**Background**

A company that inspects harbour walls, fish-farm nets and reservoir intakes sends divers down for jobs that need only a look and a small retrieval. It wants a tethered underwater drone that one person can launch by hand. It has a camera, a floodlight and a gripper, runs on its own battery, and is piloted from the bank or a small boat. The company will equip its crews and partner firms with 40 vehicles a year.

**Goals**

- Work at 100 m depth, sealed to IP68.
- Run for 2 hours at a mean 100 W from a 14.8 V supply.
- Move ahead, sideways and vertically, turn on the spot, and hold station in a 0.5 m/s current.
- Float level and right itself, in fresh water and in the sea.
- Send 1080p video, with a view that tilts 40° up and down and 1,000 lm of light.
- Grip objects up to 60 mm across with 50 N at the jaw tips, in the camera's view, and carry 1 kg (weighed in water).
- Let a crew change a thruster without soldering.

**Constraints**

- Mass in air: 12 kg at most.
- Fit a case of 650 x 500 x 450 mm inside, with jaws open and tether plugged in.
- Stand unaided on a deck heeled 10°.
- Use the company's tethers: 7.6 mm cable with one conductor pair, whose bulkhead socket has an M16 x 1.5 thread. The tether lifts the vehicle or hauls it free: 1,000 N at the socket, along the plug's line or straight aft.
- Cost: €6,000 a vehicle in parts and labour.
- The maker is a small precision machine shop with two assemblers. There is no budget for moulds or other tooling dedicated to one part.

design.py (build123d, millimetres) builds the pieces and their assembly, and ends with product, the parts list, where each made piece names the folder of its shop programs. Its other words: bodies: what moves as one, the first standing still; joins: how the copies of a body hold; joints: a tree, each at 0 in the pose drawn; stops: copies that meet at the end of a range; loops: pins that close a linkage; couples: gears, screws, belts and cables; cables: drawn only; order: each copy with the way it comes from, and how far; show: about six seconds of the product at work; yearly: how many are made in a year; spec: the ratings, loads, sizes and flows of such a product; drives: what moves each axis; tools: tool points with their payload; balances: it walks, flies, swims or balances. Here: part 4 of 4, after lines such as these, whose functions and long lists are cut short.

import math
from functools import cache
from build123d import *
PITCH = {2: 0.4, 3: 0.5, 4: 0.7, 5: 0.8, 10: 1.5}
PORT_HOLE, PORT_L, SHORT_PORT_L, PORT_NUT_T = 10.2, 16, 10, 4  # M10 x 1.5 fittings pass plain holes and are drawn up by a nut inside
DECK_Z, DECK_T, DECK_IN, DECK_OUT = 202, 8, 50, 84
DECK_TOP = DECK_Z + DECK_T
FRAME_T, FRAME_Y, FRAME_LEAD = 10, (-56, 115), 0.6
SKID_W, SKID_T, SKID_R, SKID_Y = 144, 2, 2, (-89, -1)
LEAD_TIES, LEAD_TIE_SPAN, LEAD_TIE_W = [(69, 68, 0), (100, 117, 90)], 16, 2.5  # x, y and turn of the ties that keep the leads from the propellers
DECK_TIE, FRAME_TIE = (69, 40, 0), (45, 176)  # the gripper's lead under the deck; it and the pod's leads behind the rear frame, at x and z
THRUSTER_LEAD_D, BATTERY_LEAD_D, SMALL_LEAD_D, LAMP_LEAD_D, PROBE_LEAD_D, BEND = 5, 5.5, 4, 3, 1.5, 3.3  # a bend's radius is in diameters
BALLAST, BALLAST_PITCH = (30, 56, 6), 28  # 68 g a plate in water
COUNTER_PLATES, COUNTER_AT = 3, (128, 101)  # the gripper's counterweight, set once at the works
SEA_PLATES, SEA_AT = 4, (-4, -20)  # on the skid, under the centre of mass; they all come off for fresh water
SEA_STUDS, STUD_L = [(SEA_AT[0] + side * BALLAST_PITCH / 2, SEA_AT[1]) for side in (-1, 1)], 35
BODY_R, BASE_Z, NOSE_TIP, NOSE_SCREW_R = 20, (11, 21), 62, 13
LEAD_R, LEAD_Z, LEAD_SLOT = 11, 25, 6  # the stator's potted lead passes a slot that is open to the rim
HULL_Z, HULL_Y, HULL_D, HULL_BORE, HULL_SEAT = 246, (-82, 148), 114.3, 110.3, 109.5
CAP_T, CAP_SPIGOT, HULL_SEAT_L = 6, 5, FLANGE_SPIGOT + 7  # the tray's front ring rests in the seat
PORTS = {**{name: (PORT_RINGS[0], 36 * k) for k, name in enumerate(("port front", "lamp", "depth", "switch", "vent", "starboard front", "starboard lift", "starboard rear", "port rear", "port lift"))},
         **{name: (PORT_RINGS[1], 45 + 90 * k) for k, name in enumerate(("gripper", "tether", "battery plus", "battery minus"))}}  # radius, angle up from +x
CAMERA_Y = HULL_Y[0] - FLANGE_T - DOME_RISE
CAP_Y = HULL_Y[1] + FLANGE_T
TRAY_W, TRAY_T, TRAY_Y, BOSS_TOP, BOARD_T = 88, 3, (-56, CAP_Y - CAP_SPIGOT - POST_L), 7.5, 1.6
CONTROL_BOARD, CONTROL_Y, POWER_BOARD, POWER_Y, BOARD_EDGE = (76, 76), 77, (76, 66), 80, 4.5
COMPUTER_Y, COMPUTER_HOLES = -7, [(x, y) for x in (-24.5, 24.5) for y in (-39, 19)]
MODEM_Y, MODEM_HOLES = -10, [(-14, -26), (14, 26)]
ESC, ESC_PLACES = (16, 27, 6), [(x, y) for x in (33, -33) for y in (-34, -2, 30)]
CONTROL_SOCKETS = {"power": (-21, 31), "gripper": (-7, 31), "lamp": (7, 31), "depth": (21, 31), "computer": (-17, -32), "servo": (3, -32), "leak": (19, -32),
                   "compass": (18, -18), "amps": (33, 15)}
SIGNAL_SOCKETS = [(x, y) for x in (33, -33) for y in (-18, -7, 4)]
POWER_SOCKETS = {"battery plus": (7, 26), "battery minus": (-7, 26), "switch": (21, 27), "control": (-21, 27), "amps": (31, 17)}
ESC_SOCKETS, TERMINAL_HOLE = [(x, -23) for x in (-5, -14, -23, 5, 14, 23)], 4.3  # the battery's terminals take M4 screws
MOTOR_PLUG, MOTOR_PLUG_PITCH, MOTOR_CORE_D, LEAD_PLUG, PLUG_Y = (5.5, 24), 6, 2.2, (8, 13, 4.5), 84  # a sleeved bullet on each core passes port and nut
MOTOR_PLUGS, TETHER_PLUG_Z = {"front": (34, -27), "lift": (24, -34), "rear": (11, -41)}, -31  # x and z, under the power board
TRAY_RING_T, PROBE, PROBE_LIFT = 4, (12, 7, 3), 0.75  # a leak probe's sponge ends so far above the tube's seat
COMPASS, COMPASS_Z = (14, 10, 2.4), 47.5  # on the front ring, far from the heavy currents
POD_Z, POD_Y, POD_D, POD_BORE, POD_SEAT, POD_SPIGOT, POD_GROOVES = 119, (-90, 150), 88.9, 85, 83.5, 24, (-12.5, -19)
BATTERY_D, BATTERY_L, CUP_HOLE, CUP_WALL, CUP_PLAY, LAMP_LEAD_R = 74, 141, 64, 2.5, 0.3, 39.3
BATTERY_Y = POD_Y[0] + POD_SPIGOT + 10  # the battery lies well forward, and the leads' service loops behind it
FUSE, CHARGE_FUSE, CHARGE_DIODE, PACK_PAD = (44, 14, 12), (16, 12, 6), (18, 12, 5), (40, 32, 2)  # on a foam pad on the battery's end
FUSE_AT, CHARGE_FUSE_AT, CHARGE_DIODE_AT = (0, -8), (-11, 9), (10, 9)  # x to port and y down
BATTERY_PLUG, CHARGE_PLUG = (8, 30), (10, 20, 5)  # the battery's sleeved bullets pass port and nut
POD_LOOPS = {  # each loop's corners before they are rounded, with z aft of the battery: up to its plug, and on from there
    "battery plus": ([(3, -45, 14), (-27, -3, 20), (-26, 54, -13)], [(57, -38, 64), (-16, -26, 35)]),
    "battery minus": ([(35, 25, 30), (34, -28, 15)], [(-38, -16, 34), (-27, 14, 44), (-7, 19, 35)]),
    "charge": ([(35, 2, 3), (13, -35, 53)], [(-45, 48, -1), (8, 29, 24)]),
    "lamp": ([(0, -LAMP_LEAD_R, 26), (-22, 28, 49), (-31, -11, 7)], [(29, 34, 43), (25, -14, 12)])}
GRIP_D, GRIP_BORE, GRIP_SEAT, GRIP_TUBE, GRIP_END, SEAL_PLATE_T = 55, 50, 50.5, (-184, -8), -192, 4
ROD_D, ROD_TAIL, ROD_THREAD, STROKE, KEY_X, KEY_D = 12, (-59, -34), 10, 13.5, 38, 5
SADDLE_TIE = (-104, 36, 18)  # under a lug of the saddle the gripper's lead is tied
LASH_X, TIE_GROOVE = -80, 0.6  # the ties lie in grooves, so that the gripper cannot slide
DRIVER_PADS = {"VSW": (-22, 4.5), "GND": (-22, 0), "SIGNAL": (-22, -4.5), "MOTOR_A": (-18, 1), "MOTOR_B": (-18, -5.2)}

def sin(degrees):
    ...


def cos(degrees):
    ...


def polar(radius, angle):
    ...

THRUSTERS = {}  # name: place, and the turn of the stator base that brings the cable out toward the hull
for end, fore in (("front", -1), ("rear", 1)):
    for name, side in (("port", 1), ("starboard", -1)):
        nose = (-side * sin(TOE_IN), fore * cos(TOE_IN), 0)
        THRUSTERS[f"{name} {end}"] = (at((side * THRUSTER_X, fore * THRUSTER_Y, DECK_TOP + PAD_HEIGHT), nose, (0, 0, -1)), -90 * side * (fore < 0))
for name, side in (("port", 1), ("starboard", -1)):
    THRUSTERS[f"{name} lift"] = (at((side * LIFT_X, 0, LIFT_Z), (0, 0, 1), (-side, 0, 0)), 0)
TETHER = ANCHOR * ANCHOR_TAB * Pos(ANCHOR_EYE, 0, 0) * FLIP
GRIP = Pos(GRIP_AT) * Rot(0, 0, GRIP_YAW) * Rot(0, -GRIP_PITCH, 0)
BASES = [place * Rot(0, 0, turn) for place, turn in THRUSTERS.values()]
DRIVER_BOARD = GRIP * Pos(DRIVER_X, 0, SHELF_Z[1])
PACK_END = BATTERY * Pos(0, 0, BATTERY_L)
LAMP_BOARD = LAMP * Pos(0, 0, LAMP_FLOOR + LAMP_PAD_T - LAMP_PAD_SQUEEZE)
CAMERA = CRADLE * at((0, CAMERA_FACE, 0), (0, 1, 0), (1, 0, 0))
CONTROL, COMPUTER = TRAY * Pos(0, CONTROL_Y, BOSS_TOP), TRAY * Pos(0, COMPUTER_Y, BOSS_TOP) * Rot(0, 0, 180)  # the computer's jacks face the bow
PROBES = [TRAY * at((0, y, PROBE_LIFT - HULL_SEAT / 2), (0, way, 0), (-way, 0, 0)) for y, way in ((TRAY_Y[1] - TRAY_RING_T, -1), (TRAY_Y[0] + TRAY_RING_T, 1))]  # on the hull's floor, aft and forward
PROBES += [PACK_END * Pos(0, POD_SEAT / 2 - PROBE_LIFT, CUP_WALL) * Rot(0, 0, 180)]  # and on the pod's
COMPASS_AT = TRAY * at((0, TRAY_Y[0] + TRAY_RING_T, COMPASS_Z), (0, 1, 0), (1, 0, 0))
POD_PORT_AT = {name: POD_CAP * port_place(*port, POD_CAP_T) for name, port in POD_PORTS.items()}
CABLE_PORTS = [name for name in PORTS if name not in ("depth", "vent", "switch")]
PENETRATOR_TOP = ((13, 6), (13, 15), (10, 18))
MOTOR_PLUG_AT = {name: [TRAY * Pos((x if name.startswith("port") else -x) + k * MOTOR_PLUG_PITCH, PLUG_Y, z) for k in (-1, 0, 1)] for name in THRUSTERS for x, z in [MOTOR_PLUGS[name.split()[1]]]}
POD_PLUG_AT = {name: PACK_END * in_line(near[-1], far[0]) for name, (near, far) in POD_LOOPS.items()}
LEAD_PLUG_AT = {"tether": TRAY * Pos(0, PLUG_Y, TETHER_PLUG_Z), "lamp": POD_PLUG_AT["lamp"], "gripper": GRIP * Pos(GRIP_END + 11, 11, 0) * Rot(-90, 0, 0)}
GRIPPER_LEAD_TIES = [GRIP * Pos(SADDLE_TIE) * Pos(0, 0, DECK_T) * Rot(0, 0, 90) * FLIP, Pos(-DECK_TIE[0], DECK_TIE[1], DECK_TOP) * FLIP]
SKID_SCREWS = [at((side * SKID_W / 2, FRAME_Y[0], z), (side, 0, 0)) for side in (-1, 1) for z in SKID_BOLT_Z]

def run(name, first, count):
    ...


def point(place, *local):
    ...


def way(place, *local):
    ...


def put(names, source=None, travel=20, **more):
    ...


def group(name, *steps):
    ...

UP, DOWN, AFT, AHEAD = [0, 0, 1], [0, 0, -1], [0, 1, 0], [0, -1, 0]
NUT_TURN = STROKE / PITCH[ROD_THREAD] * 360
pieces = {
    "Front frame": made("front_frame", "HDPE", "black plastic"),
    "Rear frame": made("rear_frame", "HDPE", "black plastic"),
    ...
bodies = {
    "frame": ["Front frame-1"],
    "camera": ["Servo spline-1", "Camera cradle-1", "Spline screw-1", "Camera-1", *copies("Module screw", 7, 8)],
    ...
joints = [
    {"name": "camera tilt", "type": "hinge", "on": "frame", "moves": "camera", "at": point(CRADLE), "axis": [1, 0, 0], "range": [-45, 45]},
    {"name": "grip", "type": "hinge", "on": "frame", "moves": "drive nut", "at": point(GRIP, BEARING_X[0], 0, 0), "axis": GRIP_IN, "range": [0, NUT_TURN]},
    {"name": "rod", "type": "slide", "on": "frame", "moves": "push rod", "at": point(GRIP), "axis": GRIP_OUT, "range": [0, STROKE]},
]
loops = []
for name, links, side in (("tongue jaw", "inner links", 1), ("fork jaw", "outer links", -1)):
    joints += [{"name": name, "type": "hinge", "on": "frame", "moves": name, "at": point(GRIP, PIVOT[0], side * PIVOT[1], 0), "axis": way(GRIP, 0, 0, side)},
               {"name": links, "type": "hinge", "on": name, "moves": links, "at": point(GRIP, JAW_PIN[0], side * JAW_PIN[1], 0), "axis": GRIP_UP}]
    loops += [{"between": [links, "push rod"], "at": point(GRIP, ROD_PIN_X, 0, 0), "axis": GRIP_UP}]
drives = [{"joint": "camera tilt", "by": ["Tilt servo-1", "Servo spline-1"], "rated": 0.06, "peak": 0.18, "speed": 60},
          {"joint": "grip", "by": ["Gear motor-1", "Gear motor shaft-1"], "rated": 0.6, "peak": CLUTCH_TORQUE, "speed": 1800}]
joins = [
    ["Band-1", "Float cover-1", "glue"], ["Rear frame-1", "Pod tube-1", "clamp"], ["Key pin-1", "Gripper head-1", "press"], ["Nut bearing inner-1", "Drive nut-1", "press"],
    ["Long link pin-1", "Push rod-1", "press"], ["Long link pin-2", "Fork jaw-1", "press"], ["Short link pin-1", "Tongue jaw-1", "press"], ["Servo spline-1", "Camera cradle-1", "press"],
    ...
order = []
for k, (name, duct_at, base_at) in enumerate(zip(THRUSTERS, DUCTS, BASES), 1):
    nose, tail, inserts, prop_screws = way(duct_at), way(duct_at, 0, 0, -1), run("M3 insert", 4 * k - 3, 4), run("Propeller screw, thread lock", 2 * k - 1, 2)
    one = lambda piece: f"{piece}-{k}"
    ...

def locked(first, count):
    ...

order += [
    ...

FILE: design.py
    group("anchor", put("Tether anchor"), put(["Tether socket", "Tether whip", "Tether plug", "Tether sleeve"], way(TETHER), 20), put("Socket nut", way(TETHER, 0, 0, -1), 30)),
    # Decks and pod cap lie beside the stern while their leads are threaded, plugs first, and the hull's tube is slid over the wired tray.
    group("stern", put("Rear cap"), put([*run("Penetrator", 1, len(CABLE_PORTS)), "Vent plug-1", "Depth sensor", "Main switch"], AFT, 18), put(run("Port nut", 1, len(PORTS)), AHEAD, 8), put(run("Standoff", 1, 4), AHEAD, 8),
          put("@flange 2", AHEAD, 38), put(run("Hull washer", 7, 2), AFT, 4), put(run("Cap screw", 1, 2), AFT, 14), put("Tray", AHEAD, 6), put(run("Tray screw", 1, 4), AHEAD, 12),
          put(["Tilt servo", "Servo spline"], [-1, 0, 0], 18), put(run("Servo screw", 1, 2), [-1, 0, 0], 10), put("Camera cradle", [-1, 0, 0], 5), put("Spline screw", [-1, 0, 0], 7),
          put("Camera", AFT, 16), put(run("Module screw", 7, 2), AFT, 8), put(run("Motor controller", 1, 6), DOWN, 10), put("Leak probe-1", AHEAD, 10), put(["Leak probe-2", "Compass"], AFT, 10), put(["Control board", "Computer"], UP, 10),
          put([*run("Board screw", 1, 4), *run("Module screw", 1, 4)], UP, 12), put(["Power board", "Tether modem"], DOWN, 10), put([*run("Board screw", 5, 4), *run("Module screw", 5, 2)], DOWN, 12),
          put([*run("Motor plug", 1, 3 * len(THRUSTERS)), "Lead plug-1"], DOWN, 20)),
    group("hull", put("Hull tube"), put("@bow", AHEAD, 26), put("@stern", AFT, 270), *locked(1, 8), put("@anchor", AFT, 24), put(run("Hull washer", 9, 4), AFT, 3),
          put(run("Anchor screw", 1, 4), AFT, 22)),
    *[group(f"arch {k}", put(f"Hull arch-{k}"), put(run("M4 insert", 2 * k - 1, 2), UP, 10), put(f"Arch liner-{k}", AFT, 16)) for k in (1, 2)],
    group("shell", put("Shell"), put(run("M4 insert", 5, 4), UP, 10), put("Trim float", DOWN, 46)),
    group("skid", put("Skid"), put(run("Ballast stud", 1, 2), DOWN, 37)),
    put("Front frame"), put("@pod", AHEAD, 240), put("Rear frame", AFT, 50),
    put("Frame washer-5", [1, 0, 0], 4), put("Clamp screw", [1, 0, 0], 82), put("Frame washer-6", [-1, 0, 0], 14), put("Clamp nut", [-1, 0, 0], 14),
    put("@skid", DOWN, 64), *[put(f"Skid screw-{n}", way(place), 18) for n, place in enumerate(SKID_SCREWS, 1)],
    *[put(plate, path=[[0, 0, STUD_L + 1 - SKID_T - k * BALLAST[2]], [0, 50, 0]]) for k, plate in enumerate(run("Ballast", COUNTER_PLATES + 1, SEA_PLATES))], put(run("Ballast nut", 3, 2), UP, 12),
    put(run("Cross dowel", 1, 4), AHEAD, 12), put(run("Hull key", 1, 2), UP, 14), put("@hull", UP, 30), put("@port deck", [1, 0, 0], 60), put("@starboard deck", [-1, 0, 0], 60), put("@arch 1", UP, 100), put("@arch 2", UP, 100),
    put(run("Frame washer", 1, 4), UP, 45), put(run("Frame screw, thread lock", 1, 4), UP, 120),
    # The pod's plugs are mated outside its mouth; the loops are then coiled in behind the battery, and the cap follows.
    put([*run("Battery plug", 1, 2), "Charge plug", "Lead plug-2"], AFT, 70), put("@pod stern", AFT, 26), *locked(12, 3),
    *[put(tie, in_place="tied") for tie in run("Lead tie", 1, 4) + run("Gripper lead tie", 1, 2) + run("Frame tie", 1, 2)],
    put("@shell", UP, 100), put("Float core", UP, 20), put("Float cover", UP, 56), put(run("Cover screw", 1, 8), UP, 70), put("Band", UP, 56),
]


def cable(d, finish, *stops):
    """stops: (point, direction) on the frame, or (body, point, direction)."""
    return {"d": d, "finish": finish, "through": [[stop[0] if len(stop) > 2 else "frame", list(stop[-2]), list(stop[-1])] for stop in stops]}


def beside(core, shift):
    """The same way, moved to port."""
    return core | {"through": [[body, [x + shift, y, z], direction] for body, (x, y, z), direction in core["through"]]}


def on(place, local, direction):
    return point(place, *local), way(place, *direction)


def port(name, y, direction=AHEAD):
    """A stop on the axis of one of the rear cap's ports."""
    x, z = polar(*PORTS[name])
    return (x, y, HULL_Z + z), direction


def inside(x, y, z, direction):
    return (x, y, HULL_Z + z), direction


PORT_TIP, PORT_ROOT = CAP_Y + CAP_T + 18, CAP_Y + CAP_T - PORT_L
CONTROL_TOP, POWER_TOP = BOSS_TOP + BOARD_T, -BOSS_TOP - BOARD_T
ESC_FACE = -TRAY_T / 2 - ESC[2]


def control(socket, direction):
    return inside(socket[0], CONTROL_Y + socket[1], CONTROL_TOP, direction)


def power(socket, direction):
    return inside(-socket[0], POWER_Y + socket[1], POWER_TOP, direction)


def plug_end(place, size, end, way_along):
    """A stop on one end of an in-line plug."""
    return on(place, (0, end * size[1] / 2, 0), (0, way_along, 0))


def lead(d, finish, *corners):
    """A cable along straight legs between corners, which are rounded to suit its diameter."""
    corners, radius = [Vector(*corner) for corner in corners], BEND * d
    legs = [(b - a).normalized() for a, b in zip(corners, corners[1:])]
    stops = [(corners[0], legs[0])]
    for corner, into, out in zip(corners[1:], legs, legs[1:]):
        turn, across = into.get_angle(out), (out - into * into.dot(out)).normalized()
        start, steps = corner - into * radius * math.tan(math.radians(turn / 2)), math.ceil(turn / 30)
        for angle in (turn * k / steps for k in range(steps + 1)):
            spot = start + (into * sin(angle) + across * (1 - cos(angle))) * radius
            if min((spot - other).length for other in (stops[-1][0], corners[-1])) > 0.2:
                stops.append((spot, into * cos(angle) + across * sin(angle)))
    return cable(d, finish, *[([round(v, 3) for v in spot], [round(v, 5) for v in direction]) for spot, direction in stops + [(corners[-1], legs[-1])]])


def in_pod(*corners):
    """Corners behind the battery; y points down and z aft."""
    return [point(PACK_END, *corner) for corner in corners]


def to_plug(name, size):
    """The battery's half of a service loop."""
    return [*in_pod(*POD_LOOPS[name][0]), point(POD_PLUG_AT[name], 0, -size[1] / 2, 0)]


def from_plug(name, size, d):
    """The cap's half, up to the axis of its port."""
    return [point(POD_PLUG_AT[name], 0, size[1] / 2, 0), *in_pod(*POD_LOOPS[name][1]), point(POD_PORT_AT[name], 0, 0, -PORT_L - math.ceil(BEND * d))]


def off_pod(name, d):
    """The first corner behind the pod's cap."""
    return point(POD_PORT_AT[name], 0, 0, PENETRATOR_TOP[-1][1] + math.ceil(BEND * d) + 2)


def by_frame(side, d, across):
    """Up through one of the rear frame's ties, so far outboard of its middle."""
    return [(side * (FRAME_TIE[0] + across), FRAME_Y[1] + (FRAME_T + d) / 2, FRAME_TIE[1] + way_up * (math.ceil(BEND * d) + 2)) for way_up in (-1, 1)]


def into_hull(name, d):
    """The corners behind and before one of the rear cap's ports."""
    return [port(name, y)[0] for y in (PORT_TIP + math.ceil(BEND * d) + 2, PORT_ROOT - 6)]


def onto_control(socket):
    """Down into one of the control board's sockets."""
    x, y, z = control(CONTROL_SOCKETS[socket], DOWN)[0]
    return [(x, y, z + 17), (x, y, z)]


# Supply rails
#   VBAT 14.8 V, 40 A at most: battery, 60 A fuse and two bullet plugs in the pod, two 6 mm2 leads through the penetrators, screw terminals and shunt of the power board.
#   The battery's plus has the shrouded socket and its minus the pin, so that the leads cannot be crossed.
#   CHARGE 16.8 V, 8 A at most: socket, 13 A plug, two 1 mm2 cores, ideal diode, 10 A fuse on the battery's end. The diode keeps the socket's pins dead.
#   VSW 14.8 V: VBAT after the power board's switching transistors, which the main switch works; it feeds every drive, and the control board through a 7 A time-lag fuse.
#   +5V, 3 A: the control board's step-down converter; computer, modem, camera and tilt servo.  +3V3, 0.3 A: its regulator; microcontroller and sensors.
# Loads
#   Six thrusters, 13 A each at peak: a 15 A fuse and a motor controller each (1.5 mm2 power leads, signal lead, three-core motor cable with a bullet plug on each core).
#   The controller reads the shunt through the power board's amplifier, and throttles the thrusters together when the whole vehicle draws 40 A.
#   Pitch is not driven, and the level thrusters lie over the centre of drag: as the inertial unit's pitch nears 15 degrees, the controller also eases off surge that deepens it.
#   Surge that lessens the pitch stays free, so that the vehicle can back home with a load. Broadside to a current, the controller holds the heading by the compass.
#   Gripper motor, 2.9 A at stall: a 3 A quick fuse on the control board, a three-core cable for supply and pulse, the gripper board's bridge, whose 80% pulse makes 12 V of 14.8.
#   That board reads the motor's current and stops it at 1.8 A, on the work or at either end of the stroke; the rotor's momentum runs out in the clutch, at 0.7 N m.
#   The screw then comes undone at about 0.4 N m, and the board backs off with 2.4 A, which gives 0.74 N m.
#   Lamp, 1 A: a 2 A quick fuse and a constant-current driver on the control board; a four-core cable, whose other pair is the pod's leak probe, with a plug in the pod.
#   Tilt servo, depth sensor, compass: a lead each to the control board. The hull's two leak probes share a socket there.
#   Camera: a flat cable to the computer.  Tether: one pair, with a plug, to the modem, which takes 5 V from the computer's header.
#   Stop: the main switch cuts VSW, and with it every drive; the controller also disarms them when the link is lost or a probe is wet.
# Every lead's end passes its port and nut: bullets, M4 ring lugs 7.5 wide, or crimped contacts that snap into their housing afterwards.
# The battery is charged through its socket, with the pod shut and its vent plug out.
# With the rear frame's two ties undone, the loops in the pod let its cap be drawn 110 mm clear, and all four plugs come out past the tube's mouth.
# The loops behind the stern then let the rear flange be drawn out 90 mm. That bares the terminal or plug of every lead that passes the rear cap; with these
# and its four screws undone, the tray comes out by itself.
cables = []
for k, (name, base_at) in enumerate(zip(THRUSTERS, BASES)):
    side, end = 1 if name.startswith("port") else -1, name.split()[1]
    lane = lambda x, y, z, direction=AFT: ((side * x, y, z), (side * direction[0], *direction[1:]))
    (tie_x, tie_y, _), (rear_x, rear_y, _), lying = *LEAD_TIES, DECK_TOP + THRUSTER_LEAD_D / 2
    outside = {"front": [lane(93, -91, 267, (-0.7, 0.6, 0.1)), lane(85, -52, 274), lane(78, 8, 278), lane(tie_x + 2.6, tie_y, lying), lane(89, 112, 228), lane(88, 195, 240), lane(60, 232, 244, (-1, 0, 0.1))],
               "lift": [lane(94, -1, 270, (-1, 0.2, -0.1)), lane(66, 22, 260, (-0.2, 1, -0.8)), lane(tie_x - 2.6, tie_y, lying), lane(83.5, 106, 230, (0.1, 1, 0)), lane(83, 130, 230), lane(74, 200, 226),
                        lane(50, 230, 226, (-1, 0, 0))],
               "rear": [lane(132, 120, 223, (-0.6, -0.3, -0.9)), lane(116, 114, 214, (-1, -0.2, -0.1)), lane(rear_x + 4, rear_y - 2, lying + 0.4, (-1, 0.3, -0.1)), lane(84, 154, 219, (0.3, 0.9, 0)),
                        lane(78, 205, 212), lane(42, 236, 213, (-1, 0, 0))]}[end]
    cables.append(cable(THRUSTER_LEAD_D, "black rubber", on(base_at, (LEAD_R + 2.2, 0, LEAD_Z), (1, 0, 0)), on(base_at, (BODY_R + 2, 0, LEAD_Z), (1, 0, 0)), *outside, port(name, PORT_TIP + 1),
                        port(name, PORT_ROOT)))
    x, y = ESC_PLACES[3 * (side < 0) + ("rear", "lift", "front").index(end)]
    (plug_x, plug_z), (port_x, _, port_z) = MOTOR_PLUGS[end], port(name, PORT_ROOT)[0]
    ring_x, ring_y, ring_z = {"front": (28, 121, 232), "lift": (23, 116, 223), "rear": (9, 123, 216)}[end]
    for phase, colour, plug_at in zip((-1, 0, 1), ("green rubber", "white rubber", "blue rubber"), MOTOR_PLUG_AT[name]):  # the jacket ends in the penetrator
        shift, half, level = phase * MOTOR_CORE_D, MOTOR_PLUG[1] / 2, HULL_Z + plug_z
        cables += [lead(MOTOR_CORE_D, colour, (port_x + shift, PORT_ROOT, port_z), (port_x + shift, PORT_ROOT - 6, port_z), (side * ring_x + shift, ring_y, ring_z), point(plug_at, 0, half + 6, 0), point(plug_at, 0, half, 0)),
                   lead(MOTOR_CORE_D, colour, point(plug_at, 0, -half, 0), point(plug_at, 0, -half - 4, 0), (side * plug_x + shift, y + 18, level + 1), (x + side + shift, y - 7, level + 3), (x + side + shift, y - 7, HULL_Z + ESC_FACE))]
for (x, y), feed, signal in zip(ESC_PLACES, ESC_SOCKETS, SIGNAL_SOCKETS):
    side = math.copysign(1, x)
    cables += [beside(cable(3, colour, power(feed, DOWN), inside((x - feed[0]) / 2, (y + 5 + POWER_Y + feed[1]) / 2, -23, AHEAD), inside(x - side * 4, y + 5, ESC_FACE, UP)), shift)
               for colour, shift in (("red rubber", -1.5), ("black rubber", 1.5))]
    cables.append(cable(1.5, "white plastic", control(signal, UP), inside(side * 41, CONTROL_Y + signal[1] - 2, 21, (side, -0.3, 0)), inside(side * 49, CONTROL_Y + signal[1] - 8, 6, (0, -0.4, -1)),
                        inside(side * 49, y + 12, -6, AHEAD), inside(x + side * ESC[0] / 2, y, ESC_FACE + 3, (-side, 0, 0))))
GRIPPER_CORES = [(1, "VSW", "red plastic"), (0, "GND", "black plastic"), (-1, "SIGNAL", "yellow plastic")]
LAMP_PLUG, GRIPPER_PLUG = LEAD_PLUG_AT["lamp"], LEAD_PLUG_AT["gripper"]
PROBE_PADS = [(side * 4, PROBE[1] - 1, 0.8) for side in (1, -1)]
FUSE_Z, CHARGE_Z = PACK_PAD[2] + FUSE[2] / 2, PACK_PAD[2] + CHARGE_DIODE[2] / 2
FUSE_IN, FUSE_OUT, PACK_MINUS = (FUSE_AT[0] - FUSE[0] / 2, FUSE_AT[1], FUSE_Z - 2), (FUSE_AT[0] + FUSE[0] / 2 - 5, FUSE_AT[1] - FUSE[1] / 2, FUSE_Z), (9, 20, 0)
CHARGE_ENDS = [(x + side * size[0] / 2, y, CHARGE_Z) for (x, y), size in ((CHARGE_FUSE_AT, CHARGE_FUSE), (CHARGE_DIODE_AT, CHARGE_DIODE)) for side in (-1, 1)]
TIED_LEAD_Z = DECK_T + SMALL_LEAD_D / 2
for name, colour, side, start in (("battery plus", "red rubber", -1, FUSE_OUT), ("battery minus", "black rubber", 1, PACK_MINUS)):
    cables += [lead(BATTERY_LEAD_D, colour, *in_pod(start), *to_plug(name, BATTERY_PLUG)),
               lead(BATTERY_LEAD_D, colour, *from_plug(name, BATTERY_PLUG, BATTERY_LEAD_D), off_pod(name, BATTERY_LEAD_D), (side * 43, 195, 152), *by_frame(side, BATTERY_LEAD_D, -2.5),
                    (side * 43, 202, 198), *into_hull(name, BATTERY_LEAD_D), (side * 4, 121, 216), power(POWER_SOCKETS[name], UP)[0])]
cables += [
    lead(BATTERY_LEAD_D, "red rubber", *in_pod((FUSE_IN[0] - 4, FUSE_IN[1], 0), FUSE_IN)),
    lead(SMALL_LEAD_D, "red plastic", *in_pod((CHARGE_ENDS[0][0] - 4, CHARGE_FUSE_AT[1], 0), CHARGE_ENDS[0])),
    lead(SMALL_LEAD_D, "red plastic", *in_pod(*CHARGE_ENDS[1:3])),
    lead(SMALL_LEAD_D, "red plastic", *in_pod(CHARGE_ENDS[3]), *to_plug("charge", CHARGE_PLUG)),
    lead(SMALL_LEAD_D, "red plastic", *from_plug("charge", CHARGE_PLUG, SMALL_LEAD_D), point(POD_PORT_AT["charge"], 0, 0, -PORT_L)),
    lead(LAMP_LEAD_D, "black rubber", point(LAMP_BOARD, 0, 0, BOARD_T), (0, POD_Y[0] + 8, POD_Z), (0, BATTERY_Y - 8, POD_Z + LAMP_LEAD_R), *to_plug("lamp", LEAD_PLUG)),
    lead(PROBE_LEAD_D, "yellow plastic", *[point(PROBES[2], *PROBE_PADS[1][:2], z) for z in (0.8, 12.5)], *in_pod((-29, 25, 11), (-29, -8, 28)),
         *[point(LAMP_PLUG, 2.6, -LEAD_PLUG[1] / 2 - ahead, 0) for ahead in (6, 0)]),
    lead(SMALL_LEAD_D, "black rubber", *from_plug("lamp", LEAD_PLUG, SMALL_LEAD_D), off_pod("lamp", SMALL_LEAD_D), (55, 185, 147), *by_frame(1, SMALL_LEAD_D, 2.5), (55, 175, 200), (51, 190, 244),
         *into_hull("lamp", SMALL_LEAD_D), (13, 125, 270), *onto_control("lamp")),
    *[cable(1.2, colour, on(DRIVER_BOARD, (*DRIVER_PADS[pad], BOARD_T), (-1, 0, 0.1)), on(GRIP, (-162, 1.4 * k, 19.8), (-1, 0, 0)), on(GRIP, (-171, 1.4 * k + 3, 19.4), (-1, 0.2, 0)),
            on(GRIP, (-175.3, 1.4 * k + 7, 14), (-0.6, 0.3, -1)), on(GRIPPER_PLUG, (2 * k, -LEAD_PLUG[1] / 2, 0), (0, 1, 0)))
      for k, pad, colour in GRIPPER_CORES],
    *[cable(1.2, colour, on(GRIPPER_PLUG, (2 * k, LEAD_PLUG[1] / 2, 0), (0, 1, 0)), on(GRIP, (-183 + 1.3 * k, 0, -13), (0, -1, 0)), on(GRIP, (-182 + 1.3 * k, -13, -3), (0.2, 0, 1)),
            on(GRIP, (-178, -5, 1.5 * k), (0.2, 1, 0)), on(GRIP, (GRIP_END + SHORT_PORT_L, 0, 1.5 * k), (-1, 0, 0)))
      for k, _, colour in GRIPPER_CORES],  # the cable's jacket ends in the penetrator, and its cores loop round the nut
    cable(1.2, "red plastic", on(DRIVER_BOARD, (*DRIVER_PADS["MOTOR_A"], BOARD_T), (-1, 0.3, 0.3)), on(GRIP, (-150, 5, 20), (-1, 0, 0)), on(GRIP, (-171, 5, 18.8), (-1, 0, 0)),
          on(GRIP, (-174.7, 5, 14), (0, -0.3, -1)), on(GRIP, (-175.5, 1.6, 11.8), (0, -1, -0.3))),
    cable(1.2, "black plastic", on(DRIVER_BOARD, (*DRIVER_PADS["MOTOR_B"], BOARD_T), (-1, 0, 0.3)), on(GRIP, (-150, -6, 19.5), (-1, 0, 0)), on(GRIP, (-171, -6, 18.3), (-1, 0, 0)),
          on(GRIP, (-174.7, -8, 10), (0, -0.2, -1)), on(GRIP, (-175.5, -1.6, -11.8), (0, 1, -0.3))),
    lead(SMALL_LEAD_D, "black rubber", point(GRIP, GRIP_END + SHORT_PORT_L, 0, 0), *[point(GRIP, GRIP_END - 33, y, z) for y, z in ((0, 0), (SADDLE_TIE[1], SADDLE_TIE[2] - SMALL_LEAD_D / 2))],
         point(GRIPPER_LEAD_TIES[0], 0, 20, TIED_LEAD_Z), (-80, -5, 175), *[point(GRIPPER_LEAD_TIES[1], 0, y, TIED_LEAD_Z) for y in (20, -20)], (-72, 100, 156), (-72, 126, 150),
         *by_frame(-1, SMALL_LEAD_D, 2.5), (-55, 189, 174), (-5, 212, 199), *into_hull("gripper", SMALL_LEAD_D), (0, 125, 268), *onto_control("gripper")),  # back along its tube, tied to saddle, deck and rear frame
    cable(3, "yellow plastic", on(TETHER, (0, 0, -8), (0, 0, -1)), on(TETHER, (0, 0, -20), (0, 0, -1)), ((-19, 194, 257), (0.8, -0.35, -0.45)), port("tether", PORT_TIP), port("tether", PORT_ROOT - 1),
          inside(0, 121, -28, (0, -1, -0.4)), plug_end(LEAD_PLUG_AT["tether"], LEAD_PLUG, 1, -1)),
    cable(3, "yellow plastic", plug_end(LEAD_PLUG_AT["tether"], LEAD_PLUG, -1, -1), inside(0, 45, -38, AHEAD), inside(5, MODEM_Y + 22, POWER_TOP - 10, UP)),
    cable(7.6, "yellow plastic", on(TETHER, (0, 0, 162), (0, 0, 1)), on(TETHER, (0, 0, 194), (0, 0, 1)), ((-341, 310, 470), (-0.88, 0.22, 0.42)), ((-456, 335, 503), (-0.97, 0.2, 0.13)),
          ((-620, 365, 520), (-0.96, 0.19, 0.2)), ((-774, 395, 580), (-0.83, 0.18, 0.53)), ((-954, 445, 757), (-0.63, 0.2, 0.75))),
    *[beside(cable(1.5, colour, port("switch", PORT_ROOT), inside(-16, 136, 4, (-0.2, -0.3, -1)), inside(-19, 121, -21, AHEAD), power(POWER_SOCKETS["switch"], UP)), shift)
      for colour, shift in (("red plastic", -1), ("black plastic", 1))],

    cable(2, "white plastic", port("depth", PORT_ROOT), inside(16, 121, 27, AHEAD), control(CONTROL_SOCKETS["depth"], DOWN)),
    cable(3, "red rubber", power(POWER_SOCKETS["control"], DOWN), inside(19, 120, -21, AFT), inside(0, 138, 0, (-0.7, 0, 0.7)), inside(-19, 120, 21, AHEAD), control(CONTROL_SOCKETS["power"], DOWN)),
    *[beside(cable(1.6, colour, control(CONTROL_SOCKETS["computer"], UP), inside(-21, 30, 32, (-0.2, -1, 0)), inside(-24.5, COMPUTER_Y + 22, CONTROL_TOP + 8.5, DOWN)), shift)
      for colour, shift in (("red plastic", -1.7), ("grey plastic", 0), ("black plastic", 1.7))],  # 5 V, the serial pair and ground
    cable(1.5, "grey plastic", power(POWER_SOCKETS["amps"], DOWN), inside(-24, 116, -18, AFT), inside(0, 132, 2, (0.8, 0, 0.6)), inside(26, 116, 19, AHEAD), control(CONTROL_SOCKETS["amps"], DOWN)),
    cable(2, "grey plastic", control(CONTROL_SOCKETS["compass"], UP), inside(12, 30, 40, AHEAD), inside(2, -35, COMPASS_Z - 1, AHEAD), on(COMPASS_AT, (0, 0, COMPASS[2]), (0, 0, -1))),
    cable(2.5, "blue plastic", on(COMPUTER, (-18, 29, BOARD_T + 7), (0, 1, 0)), on(COMPUTER, (-18, 54, BOARD_T + 7), (0, 1, 0)), inside(12, -74, 0, (-0.3, 0, -1)), inside(3, -52, -29, (-0.3, 1, -0.2)),
          inside(-4, MODEM_Y - 21, POWER_TOP - 9, UP)),
    cable(1.5, "red plastic", inside(-24.5, COMPUTER_Y + 30, CONTROL_TOP + 8.5, UP), inside(-40, 18, 22, (-1, -0.2, -0.6)), inside(-48, 14, 0, DOWN), inside(-30, 12, -20, (1, 0, 0)), inside(-14, MODEM_Y + 12, POWER_TOP, UP)),
    cable(PROBE_LEAD_D, "yellow plastic", control(CONTROL_SOCKETS["leak"], UP), inside(38, 38, 24, (1, 0, -0.5)), inside(52, 44, 0, DOWN), inside(31, 72, -43, (-0.5, 0.8, -0.4)), inside(14, 100, -50, (-0.6, 1, 0)),
          on(PROBES[0], PROBE_PADS[0], (0, 0, -1))),
    cable(PROBE_LEAD_D, "yellow plastic", control((CONTROL_SOCKETS["leak"][0] + 2, CONTROL_SOCKETS["leak"][1]), UP), inside(36, 26, 20, (0.6, -1, -0.2)), inside(52, -4, 0, (0, -0.5, -1)),
          inside(34, -24, -38, (-1, -0.4, -0.8)), on(PROBES[1], PROBE_PADS[1], (0, 0, -1))),
    *[beside(cable(1.1, colour, control(CONTROL_SOCKETS["servo"], UP), inside(14, 10, 34, AHEAD), inside(30, -32, 26, (0.1, -1, -0.3)), inside(31, -56, 18, AHEAD), inside(34, CAMERA_Y + 12, 6.1, DOWN)), shift)
      for colour, shift in (("orange plastic", -1.2), ("red plastic", 0), ("brown plastic", 1.2))],
    cable(3, "black plastic", on(GRIP, (LASH_X, -65, 55), (0, 0.52, -0.85)), *[on(GRIP, (LASH_X, *polar(GRIP_D / 2 + 1.7, a)), (0, *polar(1, a + 90))) for a in (211, 255, 300, 345, 30)],
          on(GRIP, (LASH_X, 9.5, 36), (0, -0.7, 0.7))),  # no cable, but a lashing from the deck's tip round the gripper
    cable(0.4, "white plastic", inside(16, COMPUTER_Y - 1, CONTROL_TOP + 5.5, UP), inside(6, -28, 30, AHEAD), inside(2, -52, 30, AHEAD), inside(-2, -68, 14, (0, -0.6, -1)), ("camera", *on(CAMERA, (0, 0, 5), (0, 0, -1)))),
]

product = {
    "name": "Tethered underwater ROV robot with gripper",
    "yearly": 40,
    "pieces": pieces,
    "bodies": bodies,
    "joins": joins,
    "joints": joints,
    "loops": loops,
    "couples": [{"follows": "rod", "drive": "grip", "ratio": PITCH[ROD_THREAD] / 360, "between": ["Push rod-1", "Drive nut-1"]}],
    "stops": [{"joint": "rod", "at": end, "between": ["Push rod-1", "Key pin-1"]} for end in (0, STROKE)],
    "drives": drives,
    "tools": [{"on": "Fork jaw-1", "at": point(GRIP, 130, -6, 0), "payload_kg": 1}],
    "balances": True,  # it swims, and its float rights it
    "cables": cables,
    "order": order,
    "show": [{"light": True, "seconds": 0.5},
             {"move": {**{f"{name} thruster": 720 for name in THRUSTERS}, "camera tilt": -30}, "seconds": 1.5, "steady": True},
             {"move": {**{f"{name} thruster": 1440 for name in THRUSTERS}, "camera tilt": 35, "grip": NUT_TURN}, "seconds": 1.8, "steady": True},
             {"move": {**{f"{name} thruster": 2160 for name in THRUSTERS}, "camera tilt": 20}, "seconds": 0.8, "steady": True},
             {"move": {**{f"{name} thruster": 2880 for name in THRUSTERS}, "camera tilt": 0, "grip": 0}, "seconds": 1.8, "steady": True}],
    "spec": {"grams": 10900, "volts": 14.8, "watts": 100, "run_hours": 2, "depth_m": 100, "ip": 68,
             "loads": [{"on": "Tether socket-1", "newtons": 1000, "way": pull, "at": point(TETHER, 0, 0, 12)} for pull in (way(TETHER), AFT)]},  # what the tether lifts, or hauls free
}
